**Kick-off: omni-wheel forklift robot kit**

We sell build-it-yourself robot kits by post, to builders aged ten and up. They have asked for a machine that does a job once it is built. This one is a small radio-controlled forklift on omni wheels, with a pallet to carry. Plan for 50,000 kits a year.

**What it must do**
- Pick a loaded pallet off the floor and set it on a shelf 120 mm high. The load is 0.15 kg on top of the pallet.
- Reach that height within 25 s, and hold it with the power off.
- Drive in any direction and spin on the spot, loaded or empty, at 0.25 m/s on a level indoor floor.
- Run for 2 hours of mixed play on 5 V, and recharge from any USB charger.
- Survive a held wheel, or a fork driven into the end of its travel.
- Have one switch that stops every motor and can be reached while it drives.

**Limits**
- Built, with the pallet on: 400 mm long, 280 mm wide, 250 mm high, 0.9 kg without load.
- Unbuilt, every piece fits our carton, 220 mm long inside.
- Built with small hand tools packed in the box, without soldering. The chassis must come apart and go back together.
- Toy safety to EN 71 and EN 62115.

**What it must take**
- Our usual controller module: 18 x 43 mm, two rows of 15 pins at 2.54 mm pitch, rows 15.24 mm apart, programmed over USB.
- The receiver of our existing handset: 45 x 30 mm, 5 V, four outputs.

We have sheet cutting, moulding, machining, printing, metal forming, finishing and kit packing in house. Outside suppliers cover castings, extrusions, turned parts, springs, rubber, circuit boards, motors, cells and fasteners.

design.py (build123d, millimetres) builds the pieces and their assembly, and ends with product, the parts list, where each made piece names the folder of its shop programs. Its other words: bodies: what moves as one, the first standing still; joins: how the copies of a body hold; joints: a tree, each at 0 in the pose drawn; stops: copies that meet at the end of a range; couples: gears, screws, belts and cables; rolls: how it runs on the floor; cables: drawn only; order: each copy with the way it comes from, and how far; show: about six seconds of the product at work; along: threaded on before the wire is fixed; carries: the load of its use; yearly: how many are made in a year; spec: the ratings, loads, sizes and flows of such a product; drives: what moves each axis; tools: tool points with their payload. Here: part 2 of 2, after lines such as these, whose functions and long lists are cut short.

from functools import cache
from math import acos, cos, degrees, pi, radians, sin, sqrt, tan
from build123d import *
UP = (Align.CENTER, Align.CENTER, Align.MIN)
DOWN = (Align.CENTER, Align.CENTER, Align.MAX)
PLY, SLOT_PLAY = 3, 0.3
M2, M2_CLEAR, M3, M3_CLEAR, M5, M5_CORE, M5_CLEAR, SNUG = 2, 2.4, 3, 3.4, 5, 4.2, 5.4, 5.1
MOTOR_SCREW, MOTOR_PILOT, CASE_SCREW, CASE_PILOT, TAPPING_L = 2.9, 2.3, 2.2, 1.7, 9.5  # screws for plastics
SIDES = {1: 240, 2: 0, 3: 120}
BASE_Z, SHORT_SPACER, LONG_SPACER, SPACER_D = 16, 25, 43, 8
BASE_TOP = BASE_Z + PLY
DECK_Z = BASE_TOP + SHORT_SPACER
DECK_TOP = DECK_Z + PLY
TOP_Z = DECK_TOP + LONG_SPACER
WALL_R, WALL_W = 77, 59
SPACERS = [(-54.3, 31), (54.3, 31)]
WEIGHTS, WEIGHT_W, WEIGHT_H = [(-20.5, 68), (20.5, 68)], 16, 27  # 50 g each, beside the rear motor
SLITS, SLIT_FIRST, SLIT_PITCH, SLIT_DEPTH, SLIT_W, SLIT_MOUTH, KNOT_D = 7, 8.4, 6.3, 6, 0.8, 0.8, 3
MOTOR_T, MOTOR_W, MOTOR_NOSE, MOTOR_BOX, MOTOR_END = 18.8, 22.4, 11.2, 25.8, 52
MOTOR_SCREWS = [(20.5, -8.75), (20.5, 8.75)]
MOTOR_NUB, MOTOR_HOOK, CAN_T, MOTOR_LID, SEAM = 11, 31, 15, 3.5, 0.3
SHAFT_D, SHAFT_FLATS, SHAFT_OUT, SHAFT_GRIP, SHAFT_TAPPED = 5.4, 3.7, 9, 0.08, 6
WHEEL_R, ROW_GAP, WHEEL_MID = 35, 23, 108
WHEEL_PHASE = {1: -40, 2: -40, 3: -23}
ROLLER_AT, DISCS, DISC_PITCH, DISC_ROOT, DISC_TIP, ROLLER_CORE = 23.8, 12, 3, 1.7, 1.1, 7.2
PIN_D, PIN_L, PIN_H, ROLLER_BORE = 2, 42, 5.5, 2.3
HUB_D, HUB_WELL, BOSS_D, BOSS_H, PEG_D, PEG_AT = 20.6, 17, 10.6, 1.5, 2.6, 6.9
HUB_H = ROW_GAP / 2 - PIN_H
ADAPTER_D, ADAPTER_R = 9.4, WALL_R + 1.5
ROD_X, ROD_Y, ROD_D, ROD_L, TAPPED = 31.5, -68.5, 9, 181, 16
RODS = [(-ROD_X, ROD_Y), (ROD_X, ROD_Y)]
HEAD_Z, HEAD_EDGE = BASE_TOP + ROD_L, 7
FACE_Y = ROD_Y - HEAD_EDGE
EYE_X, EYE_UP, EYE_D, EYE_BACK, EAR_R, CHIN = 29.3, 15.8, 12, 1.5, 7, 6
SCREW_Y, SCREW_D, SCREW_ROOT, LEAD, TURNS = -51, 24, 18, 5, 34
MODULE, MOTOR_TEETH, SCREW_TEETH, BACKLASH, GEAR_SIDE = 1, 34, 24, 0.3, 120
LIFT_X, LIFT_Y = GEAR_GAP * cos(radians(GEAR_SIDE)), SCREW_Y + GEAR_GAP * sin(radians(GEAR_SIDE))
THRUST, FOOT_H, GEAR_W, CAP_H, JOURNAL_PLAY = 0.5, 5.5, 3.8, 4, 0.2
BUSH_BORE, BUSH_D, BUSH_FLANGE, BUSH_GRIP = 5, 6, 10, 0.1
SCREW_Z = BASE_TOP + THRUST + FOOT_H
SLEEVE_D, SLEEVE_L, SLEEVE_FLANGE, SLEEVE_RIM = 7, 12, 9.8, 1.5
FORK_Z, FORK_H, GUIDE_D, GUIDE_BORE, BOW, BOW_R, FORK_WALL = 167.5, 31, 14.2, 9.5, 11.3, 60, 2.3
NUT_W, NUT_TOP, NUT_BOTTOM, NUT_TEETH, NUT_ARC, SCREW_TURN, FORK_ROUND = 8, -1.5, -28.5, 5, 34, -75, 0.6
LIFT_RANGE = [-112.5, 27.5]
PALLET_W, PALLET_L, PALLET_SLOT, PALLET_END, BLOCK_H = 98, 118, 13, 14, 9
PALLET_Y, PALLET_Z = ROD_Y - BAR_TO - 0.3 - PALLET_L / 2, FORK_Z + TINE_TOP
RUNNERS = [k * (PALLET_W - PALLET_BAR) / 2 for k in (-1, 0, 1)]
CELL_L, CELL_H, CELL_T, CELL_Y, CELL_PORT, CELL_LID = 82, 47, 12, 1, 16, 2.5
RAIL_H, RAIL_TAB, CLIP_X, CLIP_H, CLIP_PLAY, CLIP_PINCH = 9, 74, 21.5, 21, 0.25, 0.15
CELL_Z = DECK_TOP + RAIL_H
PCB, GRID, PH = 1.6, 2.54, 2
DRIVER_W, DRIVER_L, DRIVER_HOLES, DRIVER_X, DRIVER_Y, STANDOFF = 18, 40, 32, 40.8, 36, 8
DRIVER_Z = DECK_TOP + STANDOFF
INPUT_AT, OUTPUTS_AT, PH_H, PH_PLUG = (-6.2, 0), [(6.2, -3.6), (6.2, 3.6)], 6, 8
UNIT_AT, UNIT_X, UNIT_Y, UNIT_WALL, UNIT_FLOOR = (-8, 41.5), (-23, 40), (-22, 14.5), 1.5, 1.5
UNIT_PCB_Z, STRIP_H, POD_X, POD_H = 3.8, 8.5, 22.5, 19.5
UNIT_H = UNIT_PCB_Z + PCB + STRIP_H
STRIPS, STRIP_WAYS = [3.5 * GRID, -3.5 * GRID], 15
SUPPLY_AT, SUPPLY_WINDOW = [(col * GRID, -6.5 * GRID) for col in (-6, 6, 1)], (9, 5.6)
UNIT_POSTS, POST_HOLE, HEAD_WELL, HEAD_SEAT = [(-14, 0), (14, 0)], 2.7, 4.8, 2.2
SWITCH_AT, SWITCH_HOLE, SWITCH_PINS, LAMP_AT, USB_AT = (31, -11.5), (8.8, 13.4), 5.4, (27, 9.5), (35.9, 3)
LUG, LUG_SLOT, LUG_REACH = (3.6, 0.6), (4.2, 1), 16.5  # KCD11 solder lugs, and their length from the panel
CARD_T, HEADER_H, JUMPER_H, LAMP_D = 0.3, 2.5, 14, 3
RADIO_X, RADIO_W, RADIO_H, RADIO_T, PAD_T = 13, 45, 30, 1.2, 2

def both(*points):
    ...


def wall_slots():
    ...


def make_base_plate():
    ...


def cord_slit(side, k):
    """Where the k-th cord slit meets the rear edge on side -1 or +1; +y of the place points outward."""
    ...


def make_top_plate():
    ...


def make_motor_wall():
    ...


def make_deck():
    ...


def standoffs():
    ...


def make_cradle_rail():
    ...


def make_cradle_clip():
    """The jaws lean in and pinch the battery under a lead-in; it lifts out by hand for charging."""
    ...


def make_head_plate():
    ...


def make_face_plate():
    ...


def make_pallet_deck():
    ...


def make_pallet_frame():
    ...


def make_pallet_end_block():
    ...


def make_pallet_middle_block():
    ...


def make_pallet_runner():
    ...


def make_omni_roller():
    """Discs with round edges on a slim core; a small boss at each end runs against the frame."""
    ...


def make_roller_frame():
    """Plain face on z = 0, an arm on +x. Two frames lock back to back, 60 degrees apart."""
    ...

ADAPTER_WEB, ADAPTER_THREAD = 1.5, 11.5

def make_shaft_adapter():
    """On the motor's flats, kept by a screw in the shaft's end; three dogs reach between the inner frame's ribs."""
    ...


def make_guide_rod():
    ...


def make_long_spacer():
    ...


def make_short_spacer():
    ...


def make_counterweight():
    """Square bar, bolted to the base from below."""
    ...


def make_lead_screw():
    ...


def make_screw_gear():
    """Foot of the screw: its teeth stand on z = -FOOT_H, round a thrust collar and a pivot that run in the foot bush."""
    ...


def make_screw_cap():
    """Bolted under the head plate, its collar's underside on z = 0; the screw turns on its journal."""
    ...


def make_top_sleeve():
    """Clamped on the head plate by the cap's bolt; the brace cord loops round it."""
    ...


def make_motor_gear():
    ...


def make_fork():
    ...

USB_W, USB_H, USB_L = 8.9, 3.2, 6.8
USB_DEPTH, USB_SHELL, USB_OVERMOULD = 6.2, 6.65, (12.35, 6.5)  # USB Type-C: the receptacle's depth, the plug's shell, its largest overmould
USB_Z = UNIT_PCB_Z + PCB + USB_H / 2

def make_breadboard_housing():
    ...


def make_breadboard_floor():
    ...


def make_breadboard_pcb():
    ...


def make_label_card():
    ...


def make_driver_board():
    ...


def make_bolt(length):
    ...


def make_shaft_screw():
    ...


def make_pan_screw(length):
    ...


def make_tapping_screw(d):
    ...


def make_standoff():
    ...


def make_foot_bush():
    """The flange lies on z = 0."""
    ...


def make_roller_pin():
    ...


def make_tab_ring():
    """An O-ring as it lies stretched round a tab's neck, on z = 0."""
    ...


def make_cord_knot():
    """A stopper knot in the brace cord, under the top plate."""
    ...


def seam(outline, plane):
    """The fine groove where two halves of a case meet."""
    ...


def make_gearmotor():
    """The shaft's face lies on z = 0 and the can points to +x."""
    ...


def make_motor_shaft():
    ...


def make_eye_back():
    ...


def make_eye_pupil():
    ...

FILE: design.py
def make_eye_dome():
    with BuildPart() as dome:
        with BuildSketch(Plane.XZ):
            Ellipse(EYE_D / 2, 3.2)
            Ellipse(EYE_D / 2 - 0.3, 2.9, mode=Mode.SUBTRACT)
            Rectangle(EYE_D, EYE_D, align=Align.MIN, mode=Mode.INTERSECT)
        revolve(axis=Axis.Z)
    return dome.part


def make_battery():
    with BuildPart() as pack:
        with BuildSketch(Plane.XZ) as case:
            RectangleRounded(CELL_L, CELL_H, 6, align=(Align.CENTER, Align.MIN))
        extrude(amount=CELL_T / 2, both=True)
        fillet(pack.edges().group_by(Axis.Y)[0] + pack.edges().group_by(Axis.Y)[-1], 2)
        add([seam(case.sketch_local, Plane.XZ.offset(side * (CELL_T / 2 - CELL_LID))) for side in (-1, 1)], mode=Mode.SUBTRACT)
        with BuildSketch(Plane.XY.offset(CELL_H)):
            with Locations((CELL_L / 2 - 14, 0)):
                SlotOverall(7, 3.6)
        extrude(amount=0.4)
        with BuildSketch(Plane.YZ.offset(CELL_L / 2)):
            with Locations((0, CELL_PORT)):
                Rectangle(4.5, 12)  # USB-A outlet
            with Locations((0, CELL_H - 13)):
                SlotOverall(8.4, 2.7, rotation=90)  # USB-C charging inlet
        extrude(amount=-9, mode=Mode.SUBTRACT)
    return pack.part


USB_A_GRIP, USB_C_GRIP = 18, 16


def make_usb_a_plug():
    with BuildPart() as plug:
        Box(9, 4.5, 12, align=(Align.MAX, Align.CENTER, Align.CENTER))
        with BuildSketch(Plane.YZ):
            RectangleRounded(7.5, 15, 2)
        extrude(amount=USB_A_GRIP - 4)
        with BuildSketch(Plane.YZ.offset(USB_A_GRIP - 4)):
            Circle(2.6)
        extrude(amount=4, taper=6)
    return plug.part


def make_usb_c_plug():
    gap = USB_SHELL - USB_DEPTH
    with BuildPart() as plug:
        with BuildSketch(Plane.YZ.offset(gap)):
            SlotOverall(8.3, 2.5)
        extrude(amount=-USB_SHELL)
        with BuildSketch(Plane.YZ.offset(gap)):
            SlotOverall(11.5, 6)
        extrude(amount=USB_C_GRIP - 4 - gap)
        with BuildSketch(Plane.YZ.offset(USB_C_GRIP - 4)):
            Circle(2.6)
        extrude(amount=4, taper=6)
    return plug.part


def make_usb_inlet():
    """Mouth on x = 0, facing +x."""
    with BuildPart() as inlet:
        with BuildSketch(Plane.YZ):
            RectangleRounded(USB_W, USB_H, 1.2)
        extrude(amount=-USB_L)
        with BuildSketch(Plane.YZ):
            SlotOverall(8.3, 2.5)
        extrude(amount=-USB_DEPTH, mode=Mode.SUBTRACT)
    return inlet.part


def plug_section(ways):
    """A PH plug's body along y, with its keying rib on +x."""
    with BuildSketch() as section:
        Rectangle(3.3, ways * PH + 0.7)
        with Locations((1.65, 0)):
            Rectangle(0.6, max(ways * PH - 5, 1), align=(Align.MIN, Align.CENTER))
    return section.sketch


def make_ph_socket(ways):
    with BuildPart() as socket:
        Box(4.5, ways * PH + 1.9, PH_H, align=UP)
        extrude(Pos(0, 0, 1.5) * plug_section(ways), amount=PH_H, mode=Mode.SUBTRACT)
    return socket.part


def make_ph_plug(ways):
    with BuildPart() as plug:
        extrude(Pos(0, 0, 1.5) * plug_section(ways), amount=PH_H - 1.5)
        with Locations((0, 0, PH_H)):
            Box(4, ways * PH + 1.8, PH_PLUG - PH_H, align=UP)
    return plug.part


def make_socket_strip():
    with BuildPart() as strip:
        Box(STRIP_WAYS * GRID + 0.4, 2 * GRID, STRIP_H, align=UP)
        with Locations((0, 0, STRIP_H)):
            with GridLocations(GRID, GRID, STRIP_WAYS, 2):
                Box(0.64, 0.64, 6.5, align=DOWN, mode=Mode.SUBTRACT)
    return strip.part


def make_jumper_plug(ways):
    """Pins along x; the body stands on z = 0."""
    with BuildPart() as plug:
        Box(ways * GRID, 2.5, JUMPER_H, align=UP)
        with GridLocations(GRID, 0, ways, 1):
            Box(0.64, 0.64, 6, align=DOWN)
    return plug.part


def make_controller():
    """Nano pattern: two rows of 15 pins, 15.24 apart; the headers stand on z = 0."""
    top = HEADER_H + PCB
    with BuildPart() as nano:
        with Locations((0, 0, HEADER_H)):
            Box(43.2, 17.6, PCB, align=UP)
        with GridLocations(0, 6 * GRID, 1, 2):
            Box(STRIP_WAYS * GRID, 2.36, HEADER_H, align=UP)
        with Locations((0, 0, -6)):
            with GridLocations(GRID, 6 * GRID, STRIP_WAYS, 2):
                Box(0.64, 0.64, 6 + top + 1, align=UP)
        with Locations((-6, 0, top)):
            Box(7, 7, 1.1, rotation=(0, 0, 45), align=UP)
        with Locations((5, 0, top)):
            Box(3, 5, 2, align=UP)
        with Locations((19, 0, top)):
            Box(5, 7.6, 2.5, align=UP)
            with GridLocations(GRID, GRID, 2, 3):
                Box(0.64, 0.64, 8, align=UP)
    return nano.part


def make_power_switch():
    """Panel face on z = 0; its two lugs pass through slots in the board."""
    with BuildPart() as switch:
        Box(*SWITCH_HOLE, 10.5, align=DOWN)
        Box(10.5, 15, 1.5, align=UP)
        with BuildSketch(Plane.YZ):
            Polygon((-5.5, 1.5), (5.5, 1.5), (5.5, 4.6), (0, 2.8), (-5.5, 2.4), align=None)
        extrude(amount=3.6, both=True)
        with GridLocations(0, SWITCH_PINS, 1, 2):
            Box(*LUG, LUG_REACH, align=DOWN)
    return switch.part


def make_power_lamp():
    """The flange's top lies on z = 0, under the housing's roof; its two legs reach the board."""
    with BuildPart() as lamp:
        Cylinder(LAMP_D / 2, 3.4, align=UP)
        fillet(lamp.edges().sort_by(Axis.Z)[-1], 1.4)
        Cylinder(1.9, 1, align=DOWN)
        with GridLocations(GRID, 0, 2, 1):
            Box(0.5, 0.5, POD_H - UNIT_WALL - UNIT_PCB_Z - PCB, align=DOWN)
    return lamp.part


RADIO_SOCKET, RADIO_SWITCH, RADIO_AERIAL = (10, -7), (14, 12), (19, 2)


def make_receiver():
    """Parts on +z; +y is up when it stands behind the battery."""
    with BuildPart() as radio:
        Box(RADIO_W, RADIO_H, RADIO_T, align=UP)
        with Locations((0, 0, RADIO_T)):
            with Locations((-8, 6)):
                Box(10, 4, 1.6, align=UP)
            with Locations((2, 3)):
                Box(5, 4, 1.6, align=UP)
            with Locations((-14, -9)):
                Cylinder(2.5, 6, align=UP)
            with Locations((-4, -9)):
                Box(4, 10, 3.4, align=UP)
    return radio.part


def make_channel_switch():
    with BuildPart() as switch:
        Box(12, 6, 6, align=UP)
        with Locations((2, 0, 6)):
            Box(3, 3, 8, align=UP)
    return switch.part


def make_receiver_pad():
    with BuildPart() as pad:
        Box(25, 18, PAD_T, align=UP)
    return pad.part


# ---------------------------------------------------------------- places

FLIP = Rot(180, 0, 0)


def radial(side, r, z=WHEEL_R):
    """On a side's wheel axis: +z points outward and +x up."""
    return Rot(0, 0, SIDES[side]) * Plane((0, r, z), x_dir=(0, 0, 1), z_dir=(0, 1, 0)).location


def turned(side, r):
    return radial(side, r) * Rot(0, 0, WHEEL_PHASE[side])


def frame_place(side, outer):
    middle = turned(side, WHEEL_MID)
    return middle * (Pos(0, 0, HUB_H) if outer else Rot(0, 0, 60) * FLIP * Pos(0, 0, HUB_H))


FRAMES = [(side, frame_place(side, outer)) for side in SIDES for outer in (False, True)]
ROLLERS = [(side, place * Rot(0, 0, a) * Pos(ROLLER_AT, 0, PIN_H) * Rot(90, 0, 0)) for side, place in FRAMES for a in (60, 180, 300)]
LIFT_MOTOR = Pos(LIFT_X, LIFT_Y, DECK_Z - MOTOR_T) * FLIP
SCREW_AXIS, GEAR_AXIS = Pos(0, SCREW_Y, SCREW_Z) * Rot(0, 0, SCREW_TURN), Pos(LIFT_X, LIFT_Y, BASE_TOP + THRUST)
GEAR_TURN = Rot(0, 0, GEAR_SIDE + 180 - 180 / MOTOR_TEETH)
MOTORS = [*[radial(side, WALL_R) for side in SIDES], LIFT_MOTOR]
FACE = Plane((0, FACE_Y, HEAD_Z + PLY / 2), x_dir=(1, 0, 0), z_dir=(0, -1, 0)).location
EYES = [FACE * Pos(x, y, PLY) for x, y in both((EYE_X, EYE_UP))]
DRIVERS = [Pos(-DRIVER_X, DRIVER_Y, DRIVER_Z) * Rot(0, 0, 180), Pos(DRIVER_X, DRIVER_Y, DRIVER_Z)]
UNIT = Pos(*UNIT_AT, BASE_TOP)
RADIO = Plane((RADIO_X, CELL_Y + CELL_T / 2 + PAD_T, CELL_Z + CELL_H - RADIO_H / 2), x_dir=(-1, 0, 0), z_dir=(0, 1, 0)).location
INPUTS = [*[d * Pos(*INPUT_AT, PCB) * Rot(0, 0, 180) for d in DRIVERS], RADIO * Pos(*RADIO_SOCKET, RADIO_T) * Rot(0, 0, 90)]
OUTPUTS = [d * Pos(*at, PCB) for d in DRIVERS for at in OUTPUTS_AT]
# Jumpers: D12 to D9 and D6 to D3 go to the drivers, A0 to A3 to the receiver; each has its supply from a keyed socket, middle pin unused
SIGNALS = [UNIT * Pos(col * GRID, row * GRID, UNIT_H + CARD_T) for col, row in ((-5.5, 4), (0.5, 4), (-2.5, -4))]
SUPPLIES = [UNIT * Pos(*at, UNIT_PCB_Z + PCB) * Rot(0, 0, 90) for at in SUPPLY_AT]
USB_A = Pos(CELL_L / 2, CELL_Y, CELL_Z + CELL_PORT)
USB_C = UNIT * Pos(USB_AT[0] + USB_L / 2, USB_AT[1], USB_Z)
PALLET = Pos(0, PALLET_Y, PALLET_Z)
ANCHORS = [Pos(0, 0, TOP_Z) * cord_slit(side, 2) * Pos(0, SLIT_W - SLIT_DEPTH) for side in (-1, 1)]

if __name__ == "__main__":
    wall, clip, ring, rod = make_motor_wall(), make_cradle_clip(), make_tab_ring(), make_guide_rod()
    short_spacer, long_spacer, standoff = make_short_spacer(), make_long_spacer(), make_standoff()
    short_bolt, hub_bolt, long_bolt = make_bolt(16), make_bolt(25), make_bolt(45)
    motor_screw, case_screw = make_tapping_screw(MOTOR_SCREW), make_tapping_screw(CASE_SCREW)
    board_screw, shaft_screw, knot = make_pan_screw(6), make_shaft_screw(), make_cord_knot()
    motor, shaft, adapter = make_gearmotor(), make_motor_shaft(), make_shaft_adapter()
    frame, roller, pin = make_roller_frame(), make_omni_roller(), make_roller_pin()
    eye_back, eye_pupil, eye_dome = make_eye_back(), make_eye_pupil(), make_eye_dome()
    driver, strip, inlet = make_driver_board(), make_socket_strip(), make_usb_inlet()
    socket6, plug6, socket2, plug2 = make_ph_socket(6), make_ph_plug(6), make_ph_socket(2), make_ph_plug(2)
    jumper4, socket3, plug3 = make_jumper_plug(4), make_ph_socket(3), make_ph_plug(3)
    weight = make_counterweight()
    end_block, middle_block, runner = make_pallet_end_block(), make_pallet_middle_block(), make_pallet_runner()
    assembly = Compound(children=[
        Pos(0, 0, BASE_Z) * make_base_plate(),  # Base plate-1
        Pos(0, 0, DECK_Z) * make_deck(),  # Deck-1
        Pos(0, 0, TOP_Z) * make_top_plate(),  # Top plate-1
        *[radial(side, WALL_R, BASE_TOP) * Rot(0, 0, -90) * wall for side in SIDES],  # Motor wall
        Pos(0, CELL_Y, DECK_TOP) * Rot(90, 0, 0) * make_cradle_rail(),  # Cradle rail-1
        *[Pos(x, y, DECK_TOP) * Plane.YZ.location * clip for x, y in both((CLIP_X, CELL_Y))],  # Cradle clip
        *[Pos(0, 0, TOP_Z + PLY) * slot * ring for slot in wall_slots()],  # Tab ring
        *[Pos(0, 0, BASE_Z) * slot * FLIP * ring for slot in wall_slots()],  # Tab ring
        *[Pos(x, y, DECK_Z) * Rot(0, 0, 90) * FLIP * ring for x, y in both((CLIP_X, CELL_Y))],  # Tab ring
        FACE * Pos(0, 0, PLY) * ring,  # Tab ring-15
        *[Pos(x, y, BASE_TOP) * short_spacer for x, y in SPACERS],  # Short spacer
        *[Pos(x, y, DECK_TOP) * long_spacer for x, y in SPACERS],  # Long spacer
        *[Pos(x, y, BASE_Z) * FLIP * long_bolt for x, y in SPACERS],  # Long bolt
        *[Pos(x, y, TOP_Z + PLY) * short_bolt for x, y in SPACERS],  # Short bolt
        *[Pos(x, y, BASE_Z) * FLIP * short_bolt for x, y in RODS],  # Short bolt
        *[Pos(x, y, HEAD_Z + PLY) * short_bolt for x, y in RODS],  # Short bolt
        *[Pos(x, y, BASE_Z) * FLIP * short_bolt for x, y in WEIGHTS],  # Short bolt
        *[Pos(x, y, BASE_TOP) * weight for x, y in WEIGHTS],  # Counterweight
        *[place * motor for place in MOTORS],  # Gearmotor
        *[turned(side, WALL_R) * Rot(0, 0, 60) * shaft for side in SIDES],  # Motor shaft
        Pos(LIFT_X, LIFT_Y, DECK_Z - MOTOR_T) * GEAR_TURN * FLIP * shaft,  # Motor shaft-4
        *[place * Pos(x, y, PLY) * motor_screw for place in MOTORS[:3] for x, y in MOTOR_SCREWS],  # Motor screw
        *[Pos(LIFT_X + x, LIFT_Y + y, DECK_TOP) * motor_screw for x, y in MOTOR_SCREWS],  # Motor screw
        *[turned(side, ADAPTER_R) * Rot(0, 0, 60) * adapter for side in SIDES],  # Shaft adapter
        *[turned(side, WALL_R + SHAFT_OUT + ADAPTER_WEB) * shaft_screw for side in SIDES],  # Shaft screw
        *[place * frame for side, place in FRAMES],  # Roller frame
        *[place * roller for side, place in ROLLERS],  # Omni roller
        *[place * Pos(0, 0, -PIN_L / 2) * pin for side, place in ROLLERS],  # Roller pin
        *[turned(side, WHEEL_MID + HUB_H + BOSS_H) * hub_bolt for side in SIDES],  # Hub bolt
        Pos(0, SCREW_Y, HEAD_Z + PLY + SLEEVE_L) * hub_bolt,  # Hub bolt-4
        *[Pos(x, y, BASE_TOP) * rod for x, y in RODS],  # Guide rod
        Pos(0, 0, HEAD_Z) * make_head_plate(),  # Head plate-1
        FACE * make_face_plate(),  # Face plate-1
        *[eye * eye_back for eye in EYES],  # Eye back
        *[eye * Pos(0, -2.2, EYE_BACK) * eye_pupil for eye in EYES],  # Eye pupil
        *[eye * Pos(0, 0, EYE_BACK) * eye_dome for eye in EYES],  # Eye dome
        GEAR_AXIS * GEAR_TURN * make_motor_gear(),  # Motor gear-1
        Pos(0, SCREW_Y, BASE_TOP) * make_foot_bush(),  # Foot bush-1
        SCREW_AXIS * make_screw_gear(),  # Screw gear-1
        SCREW_AXIS * make_lead_screw(),  # Lead screw-1
        Pos(0, SCREW_Y, HEAD_Z - CAP_H) * make_screw_cap(),  # Screw cap-1
        Pos(0, SCREW_Y, HEAD_Z + PLY) * make_top_sleeve(),  # Top sleeve-1
        *[anchor * Pos(0, 0, 0.05 - KNOT_D / 2) * knot for anchor in ANCHORS],  # Cord knot
        Pos(0, ROD_Y, FORK_Z) * make_fork(),  # Fork-1
        PALLET * Pos(0, 0, PLY) * make_pallet_deck(),  # Pallet deck-1
        PALLET * make_pallet_frame(),  # Pallet frame-1
        *[PALLET * Pos(x, s * (PALLET_L - PALLET_END) / 2, -BLOCK_H) * end_block for x in RUNNERS for s in (-1, 1)],  # Pallet end block
        *[PALLET * Pos(x, 0, -BLOCK_H) * middle_block for x in RUNNERS],  # Pallet middle block
        *[PALLET * Pos(x, 0, -BLOCK_H - PLY) * runner for x in RUNNERS],  # Pallet runner
        Pos(0, CELL_Y, CELL_Z) * make_battery(),  # Battery-1
        USB_A * make_usb_a_plug(),  # USB-A plug-1
        USB_C * make_usb_c_plug(),  # USB-C plug-1
        *[Pos(x, y, DECK_TOP) * standoff for x, y in standoffs()],  # Standoff
        *[Pos(x, y, DECK_Z) * FLIP * board_screw for x, y in standoffs()],  # Board screw
        *[Pos(x, y, DRIVER_Z + PCB) * board_screw for x, y in standoffs()],  # Board screw
        *[place * driver for place in DRIVERS],  # Driver board
        *[place * socket6 for place in INPUTS],  # Input socket
        *[place * plug6 for place in INPUTS],  # Input plug
        *[place * socket2 for place in OUTPUTS],  # Motor socket
        *[place * plug2 for place in OUTPUTS],  # Motor plug
        UNIT * make_breadboard_floor(),  # Breadboard floor-1
        UNIT * make_breadboard_housing(),  # Breadboard housing-1
        *[UNIT * Pos(x, y, HEAD_SEAT) * FLIP * case_screw for x, y in UNIT_POSTS],  # Case screw
        UNIT * Pos(0, 0, UNIT_PCB_Z) * make_breadboard_pcb(),  # Breadboard PCB-1
        *[UNIT * Pos(0, y, UNIT_PCB_Z + PCB) * strip for y in STRIPS],  # Socket strip
        USB_C * inlet,  # USB inlet-1
        UNIT * Pos(*SWITCH_AT, POD_H) * make_power_switch(),  # Power switch-1
        UNIT * Pos(*LAMP_AT, POD_H - UNIT_WALL) * make_power_lamp(),  # Power lamp-1
        UNIT * Pos(0, 0, UNIT_H) * make_label_card(),  # Label card-1
        UNIT * Pos(0, 0, UNIT_H + CARD_T) * make_controller(),  # Controller-1
        UNIT * Pos(-23, 0, UNIT_H + CARD_T + HEADER_H + PCB + USB_H / 2) * Rot(0, 0, 180) * inlet,  # Controller socket-1
        *[place * jumper4 for place in SIGNALS],  # Signal jumper
        *[place * socket3 for place in SUPPLIES],  # Supply socket
        *[place * plug3 for place in SUPPLIES],  # Supply plug
        RADIO * Pos(0, 4, -PAD_T) * make_receiver_pad(),  # Receiver pad-1
        RADIO * make_receiver(),  # Receiver-1
        RADIO * Pos(*RADIO_SWITCH, RADIO_T) * make_channel_switch(),  # Channel switch-1
    ])

# ---------------------------------------------------------------- product

ORANGE, BLACK = "#ff7a1c plastic", "black plastic"


def copies(name, *numbers):
    return [f"{name}-{n}" for n in numbers]


def made(name, material, finish, **more):
    return name, {"folder": name.lower().replace(" ", "_"), "material": material, "finish": finish, **more}


def bought(name, what, finish, material, grams=None, **more):
    return name, {"bought": what, "finish": finish, "material": material, **({"grams": grams} if grams else {}), **more}


def thread(d, start, end):
    return {"male": False, "d": d, "pitch": {M2: 0.4, M3: 0.5, M5: 0.8}[d], "from": list(start), "to": list(end)}


GEARMOTOR = f"TT gear motor 1:90, at 5 V 92 rpm 0.15 N m, brushed, suppressed, ordered with {MOTOR_PILOT} pilot holes"
EYE, NANO, RADIO_UNIT = "wobbly eye 12 mm, self-adhesive", "Nano microcontroller module, ATmega328P 5 V", "radio receiver module 5 V, four outputs"
USB_LEAD = "USB-A to USB-C lead, 3 A"
pieces = dict([
    *[made(n, "plywood", "black paint") for n in ("Base plate", "Deck", "Top plate", "Motor wall", "Cradle rail", "Cradle clip", "Head plate", "Face plate")],
    *[made(n, "plywood", "maple") for n in ("Pallet deck", "Pallet frame", "Pallet runner")],
    *[made(n, "plywood", "walnut") for n in ("Pallet end block", "Pallet middle block")],
    *[made(n, "ABS", ORANGE) for n in ("Short spacer", "Long spacer", "Screw cap", "Fork", "Breadboard floor")],
    made("Motor gear", "PA6", ORANGE),
    *[made(n, "acetal (POM)", ORANGE) for n in ("Lead screw", "Screw gear")],
    made("Omni roller", "TPU", ORANGE),
    *[made(n, "PA6", BLACK) for n in ("Roller frame", "Shaft adapter")],
    *[made(n, "acetal (POM)", BLACK) for n in ("Guide rod", "Top sleeve")],
    made("Breadboard housing", "ABS", BLACK),
    made("Counterweight", "steel C45", "black paint", threads=[thread(M5, (0, 0, 0), (0, 0, TAPPED))]),
    made("Label card", "card", "white paint"),
    *[made(n, "FR4", BLACK) for n in ("Driver board", "Breadboard PCB")],
    *[bought(n, f"ISO4762 M5x{length}", ORANGE, "PA6") for n, length in (("Short bolt", 16), ("Hub bolt", 25), ("Long bolt", 45))],
    ("Motor screw", {"bought": f"TAPPING {MOTOR_SCREW}x{TAPPING_L}", "finish": "chrome"}),
    ("Case screw", {"bought": f"TAPPING {CASE_SCREW}x{TAPPING_L}", "finish": "chrome"}),
    ("Board screw", {"bought": "ISO7045 M3x6", "finish": "blackened steel"}),
    ("Shaft screw", {"bought": "ISO4762 M2x5", "finish": "blackened steel"}),  # the hub bolt's tip keeps it from backing out
    ("Roller pin", {"bought": f"ISO2338 {PIN_D}x{PIN_L}", "finish": "chrome"}),
    bought("Tab ring", "O-ring 9 x 2 EPDM, stretched as a band round its tab", "black rubber", "rubber EPDM"),
    bought("Foot bush", f"flanged plain bush {BUSH_BORE} x {BUSH_D} x {THRUST + PLY}, self-lubricating polyamide", BLACK, "PA6"),
    bought("Cord knot", "braided polyester cord 0.8 mm, stopper knot", "black fabric", "fabric"),
    bought("Standoff", "hexagon standoff M3 x 8, female, black anodised aluminium", "black paint", "aluminium 6061", threads=[thread(M3, (0, 0, 0), (0, 0, STANDOFF))]),
    bought("Gearmotor", GEARMOTOR, BLACK, "ABS", 29),  # fixed by two short screws, with no nuts
    bought("Motor shaft", GEARMOTOR, "steel", "steel C45", 4, threads=[thread(M2, (0, 0, SHAFT_OUT), (0, 0, SHAFT_OUT - SHAFT_TAPPED))]),
    bought("Eye back", EYE, "white plastic", "PS"),
    bought("Eye pupil", EYE, BLACK, "PS"),
    bought("Eye dome", EYE, "clear", "PET"),
    bought("Battery", "USB power bank 5 V 2.4 A, lithium 3.7 V 3 Ah 11 Wh, with protection board and thermistor", BLACK, "ABS", 75),
    bought("USB-A plug", USB_LEAD + ", A end", BLACK, "PVC", 5),
    bought("USB-C plug", USB_LEAD + ", C end", BLACK, "PVC", 3),
    # Solder tails of sockets and lamp end at the board's face
    bought("USB inlet", "USB-C receptacle, 6 pins, 3 A", "steel", "stainless steel 304", 0.6),
    bought("Input socket", "JST PH header B6B-PH-K, 2 A", "white plastic", "PA6"),
    bought("Input plug", "JST PH plug PHR-6, 2 A", "white plastic", "PA6"),
    bought("Motor socket", "JST PH header B2B-PH-K, 2 A", "white plastic", "PA6"),
    bought("Motor plug", "JST PH plug PHR-2, 2 A", "white plastic", "PA6"),
    bought("Socket strip", "pin socket 2 x 15, 2.54 pitch, 3 A", BLACK, "PBT-GF30"),
    bought("Signal jumper", "jumper plug 4 pins, 2.54 pitch", BLACK, "PA6"),
    bought("Supply socket", "JST PH header B3B-PH-K, 2 A", "white plastic", "PA6"),
    bought("Supply plug", "JST PH plug PHR-3, 2 A", "white plastic", "PA6"),
    bought("Power switch", "rocker switch KCD11, 3 A", "#d8281e plastic", "PA6", 2),
    bought("Power lamp", "LED 3 mm, green, 20 mA", "#2fae4a plastic", "PC"),
    bought("Controller", NANO, BLACK, "FR4", 6),
    bought("Controller socket", NANO, "steel", "stainless steel 304", 0.6),
    bought("Receiver", RADIO_UNIT, "#8a4a22 plastic", "FR4", 5),
    bought("Channel switch", RADIO_UNIT, "steel", "steel DC01", 1),
    bought("Receiver pad", "self-adhesive hook-and-loop pad 25 x 18 x 2", "black fabric", "fabric"),
])
X, Y, Z = Vector(1, 0, 0), Vector(0, 1, 0), Vector(0, 0, 1)


def axis_of(place):
    return tuple(place.z_axis.direction)


def hinge(name, on, place, **more):
    return {"name": name, "type": "hinge", "on": on, "moves": name, "at": tuple(place.position), "axis": axis_of(place), **more}


def put(names, way=None, travel=20, **more):
    return {"put": [names] if isinstance(names, str) else names, **({"from": tuple(way), "travel": travel} if way else {}), **more}


def group(name, *steps):
    return {"group": name, "steps": list(steps)}


def cable(d, finish, start, leaves, *between, end, arrives):
    """A lead on the chassis from one terminal through the points between to the other."""
    points = [Vector(p) for p in (start, *between, end)]
    ways = [Vector(leaves), *[(c - b).normalized() + (b - a).normalized() for a, b, c in zip(points, points[1:], points[2:])], Vector(arrives)]
    return {"d": d, "finish": finish, "through": [["chassis", tuple(p), tuple(w.normalized())] for p, w in zip(points, ways)]}


def on(place, *point):
    return (place * Pos(*point)).position


def motor_lead(motor, plug, colours, *between):
    """Two wires from a motor's end cap to its plug."""
    upright = motor != LIFT_MOTOR
    tabs = [(MOTOR_END - 3, s, -(MOTOR_T + CAN_T + 1) / 2) if upright else (MOTOR_END - 3 + s, -10.5, -MOTOR_T / 2) for s in (-1, 1)]
    leaves = -Vector(axis_of(motor)) if upright else Y
    return [cable(WIRE, f"{colour} plastic", on(motor, *tab), leaves, *[Vector(p) + Vector(0.45, 0.2, 0.45) * s for p in between],
                  end=on(plug, 0, s * PH / 2, PH_PLUG), arrives=-Z) for s, tab, colour in zip((-1, 1), tabs, colours)]


def ribbon(supply, signal, plug, colours, *crowns):
    """Six jumper wires from the breadboard to a plug: 5 V, ground and four signals, through each crown's (middle, step from wire to wire)."""
    pins = [on(supply, 0, s * PH, PH_PLUG) for s in (-1, 1)] + [on(signal, (k - 1.5) * GRID, 0, JUMPER_H) for k in range(4)]
    return [cable(WIRE, f"{colour} plastic", pin, Z, *[Vector(middle) + Vector(step) * (k - 2.5) for middle, step in crowns],
                  end=on(plug, 0, (k - 2.5) * PH, PH_PLUG), arrives=-Vector(axis_of(plug))) for k, (pin, colour) in enumerate(zip(pins, colours))]


def brace_cord():
    """From a slit on one side, over the head plate's rear corner, round the top sleeve and down to the other side."""
    high, r = HEAD_Z + PLY + SLIT_W / 2 + 0.1, SLEEVE_D / 2 + SLIT_W / 2 + 0.3
    runs = []
    for side, slit in zip((-1, 1), ANCHORS):
        foot, head = on(slit, 0, -0.3, PLY + 2), Vector(side * 4.6, SCREW_Y + 8.8, high - 0.3)
        runs.append([on(slit, 0, 0, -8), on(slit, 0, 0, PLY - 1), foot, foot + (head - foot) * 0.03, foot + (head - foot) * 0.98, head,
                     Vector(side * 4.3, SCREW_Y + 4.5, high), Vector(side * r, SCREW_Y, high), Vector(side * r * 0.7, SCREW_Y - r * 0.7, high)])
    points = runs[0] + runs[1][::-1]
    return cable(SLIT_W, "black fabric", points[0], Z, *points[1:-1], end=points[-1], arrives=-Z)


# Motor rail: 5 V from the power bank (2.4 A, its own cut-out) by the USB lead to the breadboard's inlet, through a
# 2.6 A resettable fuse (for stronger sources) and the rocker switch, which is the stop; by keyed plug to each driver (1 A)
# and to the receiver (15 mA). Logic rail: 4.7 V, 30 mA, from the motor rail through a Schottky diode to the controller,
# so a programming lead in the controller's socket feeds neither motors nor power bank.
# Driver 1: rear wheel and wheel 3, from D12 to D9. Driver 2: wheel 1 and lift, from D6 to D3. Receiver outputs: A0 to A3.
# Each motor takes 0.4 A at rated torque and would take 0.9 A stalled; its half of a DRV8847 holds it to 0.5 A, on a PH plug of 2 A.
# All four starting, reversing or stalled take 2.1 A with the logic. Both inputs low, or the controller off, lets a motor coast.
# No brakes, encoders or sensors. The radio handset is a separate unit and is left out
WIRE = 1.2

cables = [
    brace_cord(),
    cable(3, "black rubber", on(USB_A, USB_A_GRIP, 0, 0), X, (73, 5, 68), (85, 14, 50), (82, 28, 32), (68, 43, 26.5), end=on(USB_C, USB_C_GRIP, 0, 0), arrives=-X),
    *motor_lead(MOTORS[1], OUTPUTS[0], ("purple", "black"), (-9, 47, 87), (-28, 38, 95), (-45, 39, 78)),
    *motor_lead(MOTORS[2], OUTPUTS[1], ("brown", "white"), (-46, -17, 88), (-47, 8, 96), (-47, 28, 80)),
    *motor_lead(MOTORS[0], OUTPUTS[2], ("yellow", "black"), (46, -17, 87), (47, 8, 90), (47, 28, 80)),
    *motor_lead(LIFT_MOTOR, OUTPUTS[3], ("white", "black"), (38, 8, 36), (46, 44, 37), (55, 59, 46), (54, 56, 66), (49, 45, 76)),
    *ribbon(SUPPLIES[0], SIGNALS[0], INPUTS[0], ("red", "black", "yellow", "grey", "white", "grey"), ((-27, 35, 86), (0, 2.2, -1))),
    # These two leave a finger's way open from the top opening down to the rocker
    *ribbon(SUPPLIES[1], SIGNALS[1], INPUTS[1], ("red", "black", "orange", "yellow", "grey", "white"),
            ((9, 46, 70), (-0.8, 1, -1.2)), ((28, 45, 79), (0, -0.6, -1.4))),
    *ribbon(SUPPLIES[2], SIGNALS[2], INPUTS[2], ("red", "black", "blue", "green", "purple", "blue"), ((-2, 30, 76), (-1, 1.2, 0.8))),
    cable(WIRE, "purple plastic", on(RADIO, *RADIO_AERIAL, RADIO_T), Y, (-16, 24, 97), (-30, 30, 100), end=(-40, 22, 84), arrives=(-0.2, -0.3, -1)),  # aerial
]

WALL_RINGS = {side: copies("Tab ring", 2 * k + 1, 2 * k + 2, 2 * k + 7, 2 * k + 8) for k, side in enumerate(SIDES)}
BLOCKS = {k: [*copies("Pallet end block", 2 * k - 1, 2 * k), f"Pallet middle block-{k}"] for k in (1, 2, 3)}
ALL_BLOCKS = [block for row in BLOCKS.values() for block in row]
PALLET_PARTS = ["Pallet deck-1", "Pallet frame-1", *ALL_BLOCKS, *copies("Pallet runner", 1, 2, 3)]
RATIO = MOTOR_TEETH / SCREW_TEETH
MOTOR_RATED, MOTOR_PEAK, MOTOR_SPEED = 0.05, 0.07, 530  # N m, N m at the driver's current limit, and degrees a second running free


def motor_angle(rise):
    return rise / LEAD * 360 / RATIO


bodies = {
    "chassis": ["Base plate-1"],
    **{f"omni wheel {k}": [f"Motor shaft-{k}", f"Shaft adapter-{k}", f"Shaft screw-{k}", f"Hub bolt-{k}", *copies("Roller frame", 2 * k - 1, 2 * k),
                           *copies("Roller pin", *range(6 * k - 5, 6 * k + 1))] for k in SIDES},
    **{f"roller {n}": [f"Omni roller-{n}"] for n in range(1, len(ROLLERS) + 1)},
    "lift motor": ["Motor shaft-4", "Motor gear-1"],
    "screw": ["Screw gear-1", "Lead screw-1"],
    "fork": ["Fork-1", *PALLET_PARTS],  # the pallet is loose, and stands on the floor for the last 2.5 mm down
}

joins = [
    *[[f"Shaft adapter-{k}", f"Motor shaft-{k}", "press"] for k in SIDES],
    *[[f"Roller pin-{n + 1}", f"Roller frame-{n // 3 + 1}", "snap"] for n in range(len(ROLLERS))],
    ["Motor gear-1", "Motor shaft-4", "press"], ["Screw gear-1", "Lead screw-1", "press"], ["Foot bush-1", "Base plate-1", "press"],
    # The rings are stretched over the tabs and close in their necks
    *[[ring, f"Motor wall-{side}", "snap"] for side, rings in WALL_RINGS.items() for ring in rings],
    ["Tab ring-13", "Cradle clip-1", "snap"], ["Tab ring-14", "Cradle clip-2", "snap"], ["Tab ring-15", "Head plate-1", "snap"],
    *[[f"Eye back-{k}", "Face plate-1", "glue"] for k in (1, 2)],
    ["Pallet deck-1", "Pallet frame-1", "glue"], ["Pallet frame-1", "Fork-1", "rests"],
    # A comb jig holds blocks and runners flush with the frame's bars while the glue sets
    *[[block, board, "glue"] for k, row in BLOCKS.items() for block in row for board in ("Pallet frame-1", f"Pallet runner-{k}")],
    *[["Battery-1", clip, "press"] for clip in copies("Cradle clip", 1, 2)],
    ["Receiver pad-1", "Battery-1", "glue"], ["Receiver-1", "Receiver pad-1", "glue"],  # the pad's two halves peel apart
    ["Input socket-3", "Receiver-1", "solder"],
    *[[f"Input socket-{k}", f"Driver board-{k}", "solder"] for k in (1, 2)],
    *[[f"Motor socket-{k}", f"Driver board-{(k + 1) // 2}", "solder"] for k in (1, 2, 3, 4)],
    *[[part, "Breadboard PCB-1", "solder"] for part in (*copies("Socket strip", 1, 2), *copies("Supply socket", 1, 2, 3), "USB inlet-1", "Power switch-1", "Power lamp-1")],
    ["Breadboard floor-1", "Base plate-1", "glue"],  # an adhesive backing
    # Plugs and pins are held by their spring contacts and pull out by hand
    ["USB-A plug-1", "Battery-1", "press"], ["USB-C plug-1", "USB inlet-1", "press"],
    *[[f"Input plug-{k}", f"Input socket-{k}", "press"] for k in (1, 2, 3)],
    *[[f"Motor plug-{k}", f"Motor socket-{k}", "press"] for k in (1, 2, 3, 4)],
    *[["Controller-1", strip, "press"] for strip in copies("Socket strip", 1, 2)],
    *[[f"Signal jumper-{k}", f"Socket strip-{strip}", "press"] for k, strip in ((1, 1), (2, 1), (3, 2))],
    *[[f"Supply plug-{k}", f"Supply socket-{k}", "press"] for k in (1, 2, 3)],
]

joints = [
    *[hinge(f"omni wheel {side}", "chassis", radial(side, WHEEL_MID)) for side in SIDES],
    *[hinge(f"roller {n}", f"omni wheel {side}", place) for n, (side, place) in enumerate(ROLLERS, 1)],
    hinge("lift motor", "chassis", GEAR_AXIS),
    hinge("screw", "chassis", SCREW_AXIS),
    {"name": "lift", "type": "slide", "on": "chassis", "moves": "fork", "at": (0, ROD_Y, FORK_Z), "axis": (0, 0, 1), "range": LIFT_RANGE},
]

order = [
    *[group(f"driver {k}", put(f"Driver board-{k}"), put([f"Input socket-{k}", *copies("Motor socket", 2 * k - 1, 2 * k)], Z)) for k in (1, 2)],
    group("lift drive", put(["Gearmotor-4", "Motor shaft-4"]), put("Motor gear-1", -Z)),
    group("deck", put("Deck-1"), put("Cradle rail-1", Z), put(copies("Cradle clip", 1, 2), Z, 30), put(copies("Tab ring", 13, 14), -Z),
          put(copies("Standoff", 1, 2, 3, 4), Z), put(copies("Board screw", 1, 2, 3, 4), -Z), put("@driver 1", Z), put("@driver 2", Z),
          put(copies("Board screw", 5, 6, 7, 8), Z), put("@lift drive", -Z), put(copies("Motor screw", 7, 8), Z)),
    group("socket board", put("Breadboard PCB-1"), put([*copies("Socket strip", 1, 2), *copies("Supply socket", 1, 2, 3), "USB inlet-1", "Power lamp-1"], Z)),
    group("breadboard", put("Breadboard housing-1"), put("Power switch-1", Z, 25), put("@socket board", -Z, 25), put("Breadboard floor-1", -Z),
          put(copies("Case screw", 1, 2), -Z), put("Label card-1", Z), put(["Controller-1", "Controller socket-1"], Z)),
    *[group(f"wall {k}", put(f"Motor wall-{k}"), put([f"Gearmotor-{k}", f"Motor shaft-{k}"], -Vector(axis_of(MOTORS[k - 1]))),
            put(copies("Motor screw", 2 * k - 1, 2 * k), axis_of(MOTORS[k - 1]))) for k in SIDES],
    group("radio", put(["Receiver-1", "Channel switch-1"]), put("Input socket-3", Y), put("Receiver pad-1", -Y)),
    group("screw and fork", put("Lead screw-1"), put("Screw gear-1", -Z), put("Fork-1", -Y, 30)),
    group("head", put("Head plate-1"), put("Screw cap-1", -Z), put("Top sleeve-1", Z), put("Hub bolt-4", Z, 30)),
    *[group(f"axle {n}", put(f"Omni roller-{n}"), put(f"Roller pin-{n}", axis_of(place), 45)) for n, (side, place) in enumerate(ROLLERS, 1)],
    *[group(f"row {k}", put(f"Roller frame-{k}"), *[put(f"@axle {n}", axis_of(place)) for n in range(3 * k - 2, 3 * k + 1)]) for k, (side, place) in enumerate(FRAMES, 1)],
    group("pallet", put("Pallet deck-1"), put("Pallet frame-1", -Z), put(ALL_BLOCKS, -Z), put(copies("Pallet runner", 1, 2, 3), -Z)),
    put("Base plate-1"), put("Foot bush-1", Z), put("@breadboard", Z), put(copies("Counterweight", 1, 2), Z), put(copies("Short bolt", 7, 8), -Z),
    put(copies("Supply plug", 1, 2, 3), Z), put(copies("Long bolt", 1, 2), -Z, 45), put(copies("Short spacer", 1, 2), Z, 45),
    put("@deck", Z, 60), put(copies("Long spacer", 1, 2), Z),
    *[put(f"@wall {k}", Z, 80) for k in SIDES], put(copies("Tab ring", *range(7, 13)), -Z),
    *[put(f"Signal jumper-{k}", Z, 60) for k in (1, 2, 3)],
    put([*copies("Input plug", 1, 2), *copies("Motor plug", 1, 2, 3, 4)], Z, 40), put("USB-C plug-1", X, 40),
    put("Battery-1", Z, 50), put("USB-A plug-1", X, 12), put("@radio", Y, 10), put("Input plug-3", Y, 16),
    put("Top plate-1", Z, 30), put(copies("Tab ring", *range(1, 7)), Z), put(copies("Short bolt", 1, 2), Z),
    put(copies("Guide rod", 1, 2), Z, 90), put(copies("Short bolt", 3, 4), -Z), put("@screw and fork", Z, 200),
    put("@head", Z), put(copies("Short bolt", 5, 6), Z), put(copies("Cord knot", 1, 2), in_place="tied"),
    put("Face plate-1", -Y), put("Tab ring-15", -Y), *[put([f"Eye back-{k}", f"Eye pupil-{k}", f"Eye dome-{k}"], -Y) for k in (1, 2)],
    *[put(part, axis_of(MOTORS[k - 1]), 40) for k in SIDES for part in (f"Shaft adapter-{k}", f"Shaft screw-{k}", f"@row {2 * k - 1}", f"@row {2 * k}", f"Hub bolt-{k}")],
    put("@pallet", -Y, 140),
]

pieces["Long spacer"]["threads"] = [thread(M5, (0, 0, 0), (0, 0, TAPPED)), thread(M5, (0, 0, LONG_SPACER), (0, 0, LONG_SPACER - TAPPED))]
pieces["Guide rod"]["threads"] = [thread(M5, (0, 0, 0), (0, 0, TAPPED)), thread(M5, (0, 0, ROD_L), (0, 0, ROD_L - TAPPED))]

product = {
    "name": "Omni-wheel forklift robot kit",
    "yearly": 50000,
    "pieces": pieces,
    "bodies": bodies,
    "joins": joins,
    "joints": joints,
    "couples": [
        {"follows": "screw", "drive": "lift motor", "ratio": -RATIO, "between": ["Screw gear-1", "Motor gear-1"]},
        {"follows": "lift", "drive": "screw", "ratio": -LEAD / 360, "between": ["Fork-1", "Lead screw-1"]},
    ],
    "stops": [{"joint": "lift", "at": end, "between": ["Fork-1", "Lead screw-1"]} for end in LIFT_RANGE],
    "drives": [{"joint": joint, "by": [f"Gearmotor-{k}", f"Motor shaft-{k}"], "rated": MOTOR_RATED, "peak": MOTOR_PEAK, "speed": MOTOR_SPEED}
               for k, joint in enumerate(("omni wheel 1", "omni wheel 2", "omni wheel 3", "lift motor"), 1)],
    # With this load at full height it rocks onto its outer rollers at 13 degrees (2.2 m/s2) and goes over at 20; empty, it rocks at 33.
    # The controller ramps the wheels at 0.4 m/s2, or 0.2 m/s2 sideways for the rear wheel's grip, and they coast to a stop.
    "tools": [{"on": "Fork-1", "at": (ROD_X, PALLET_Y, PALLET_Z - 2), "payload_kg": 0.15}],
    "carries": [{"on": ["Pallet deck-1"], "newtons": 1.5}],
    "rolls": {"along": (1, 0, 0), "wheels": [[f"omni wheel {k}", *copies("Omni roller", *range(6 * k - 5, 6 * k + 1))] for k in SIDES]},
    "cables": cables,
    "order": order,
    "show": [
        {"move": {"lift motor": motor_angle(-100)}, "seconds": 1.8},
        {"move": {"roll": 160}, "seconds": 1.2},
        {"move": {"lift motor": motor_angle(25)}, "seconds": 2},
        {"move": {"roll": 0, "lift motor": 0}, "seconds": 1.2},
    ],
    "spec": {"grams": 850, "volts": 5, "watts": 4, "run_hours": 2},
}
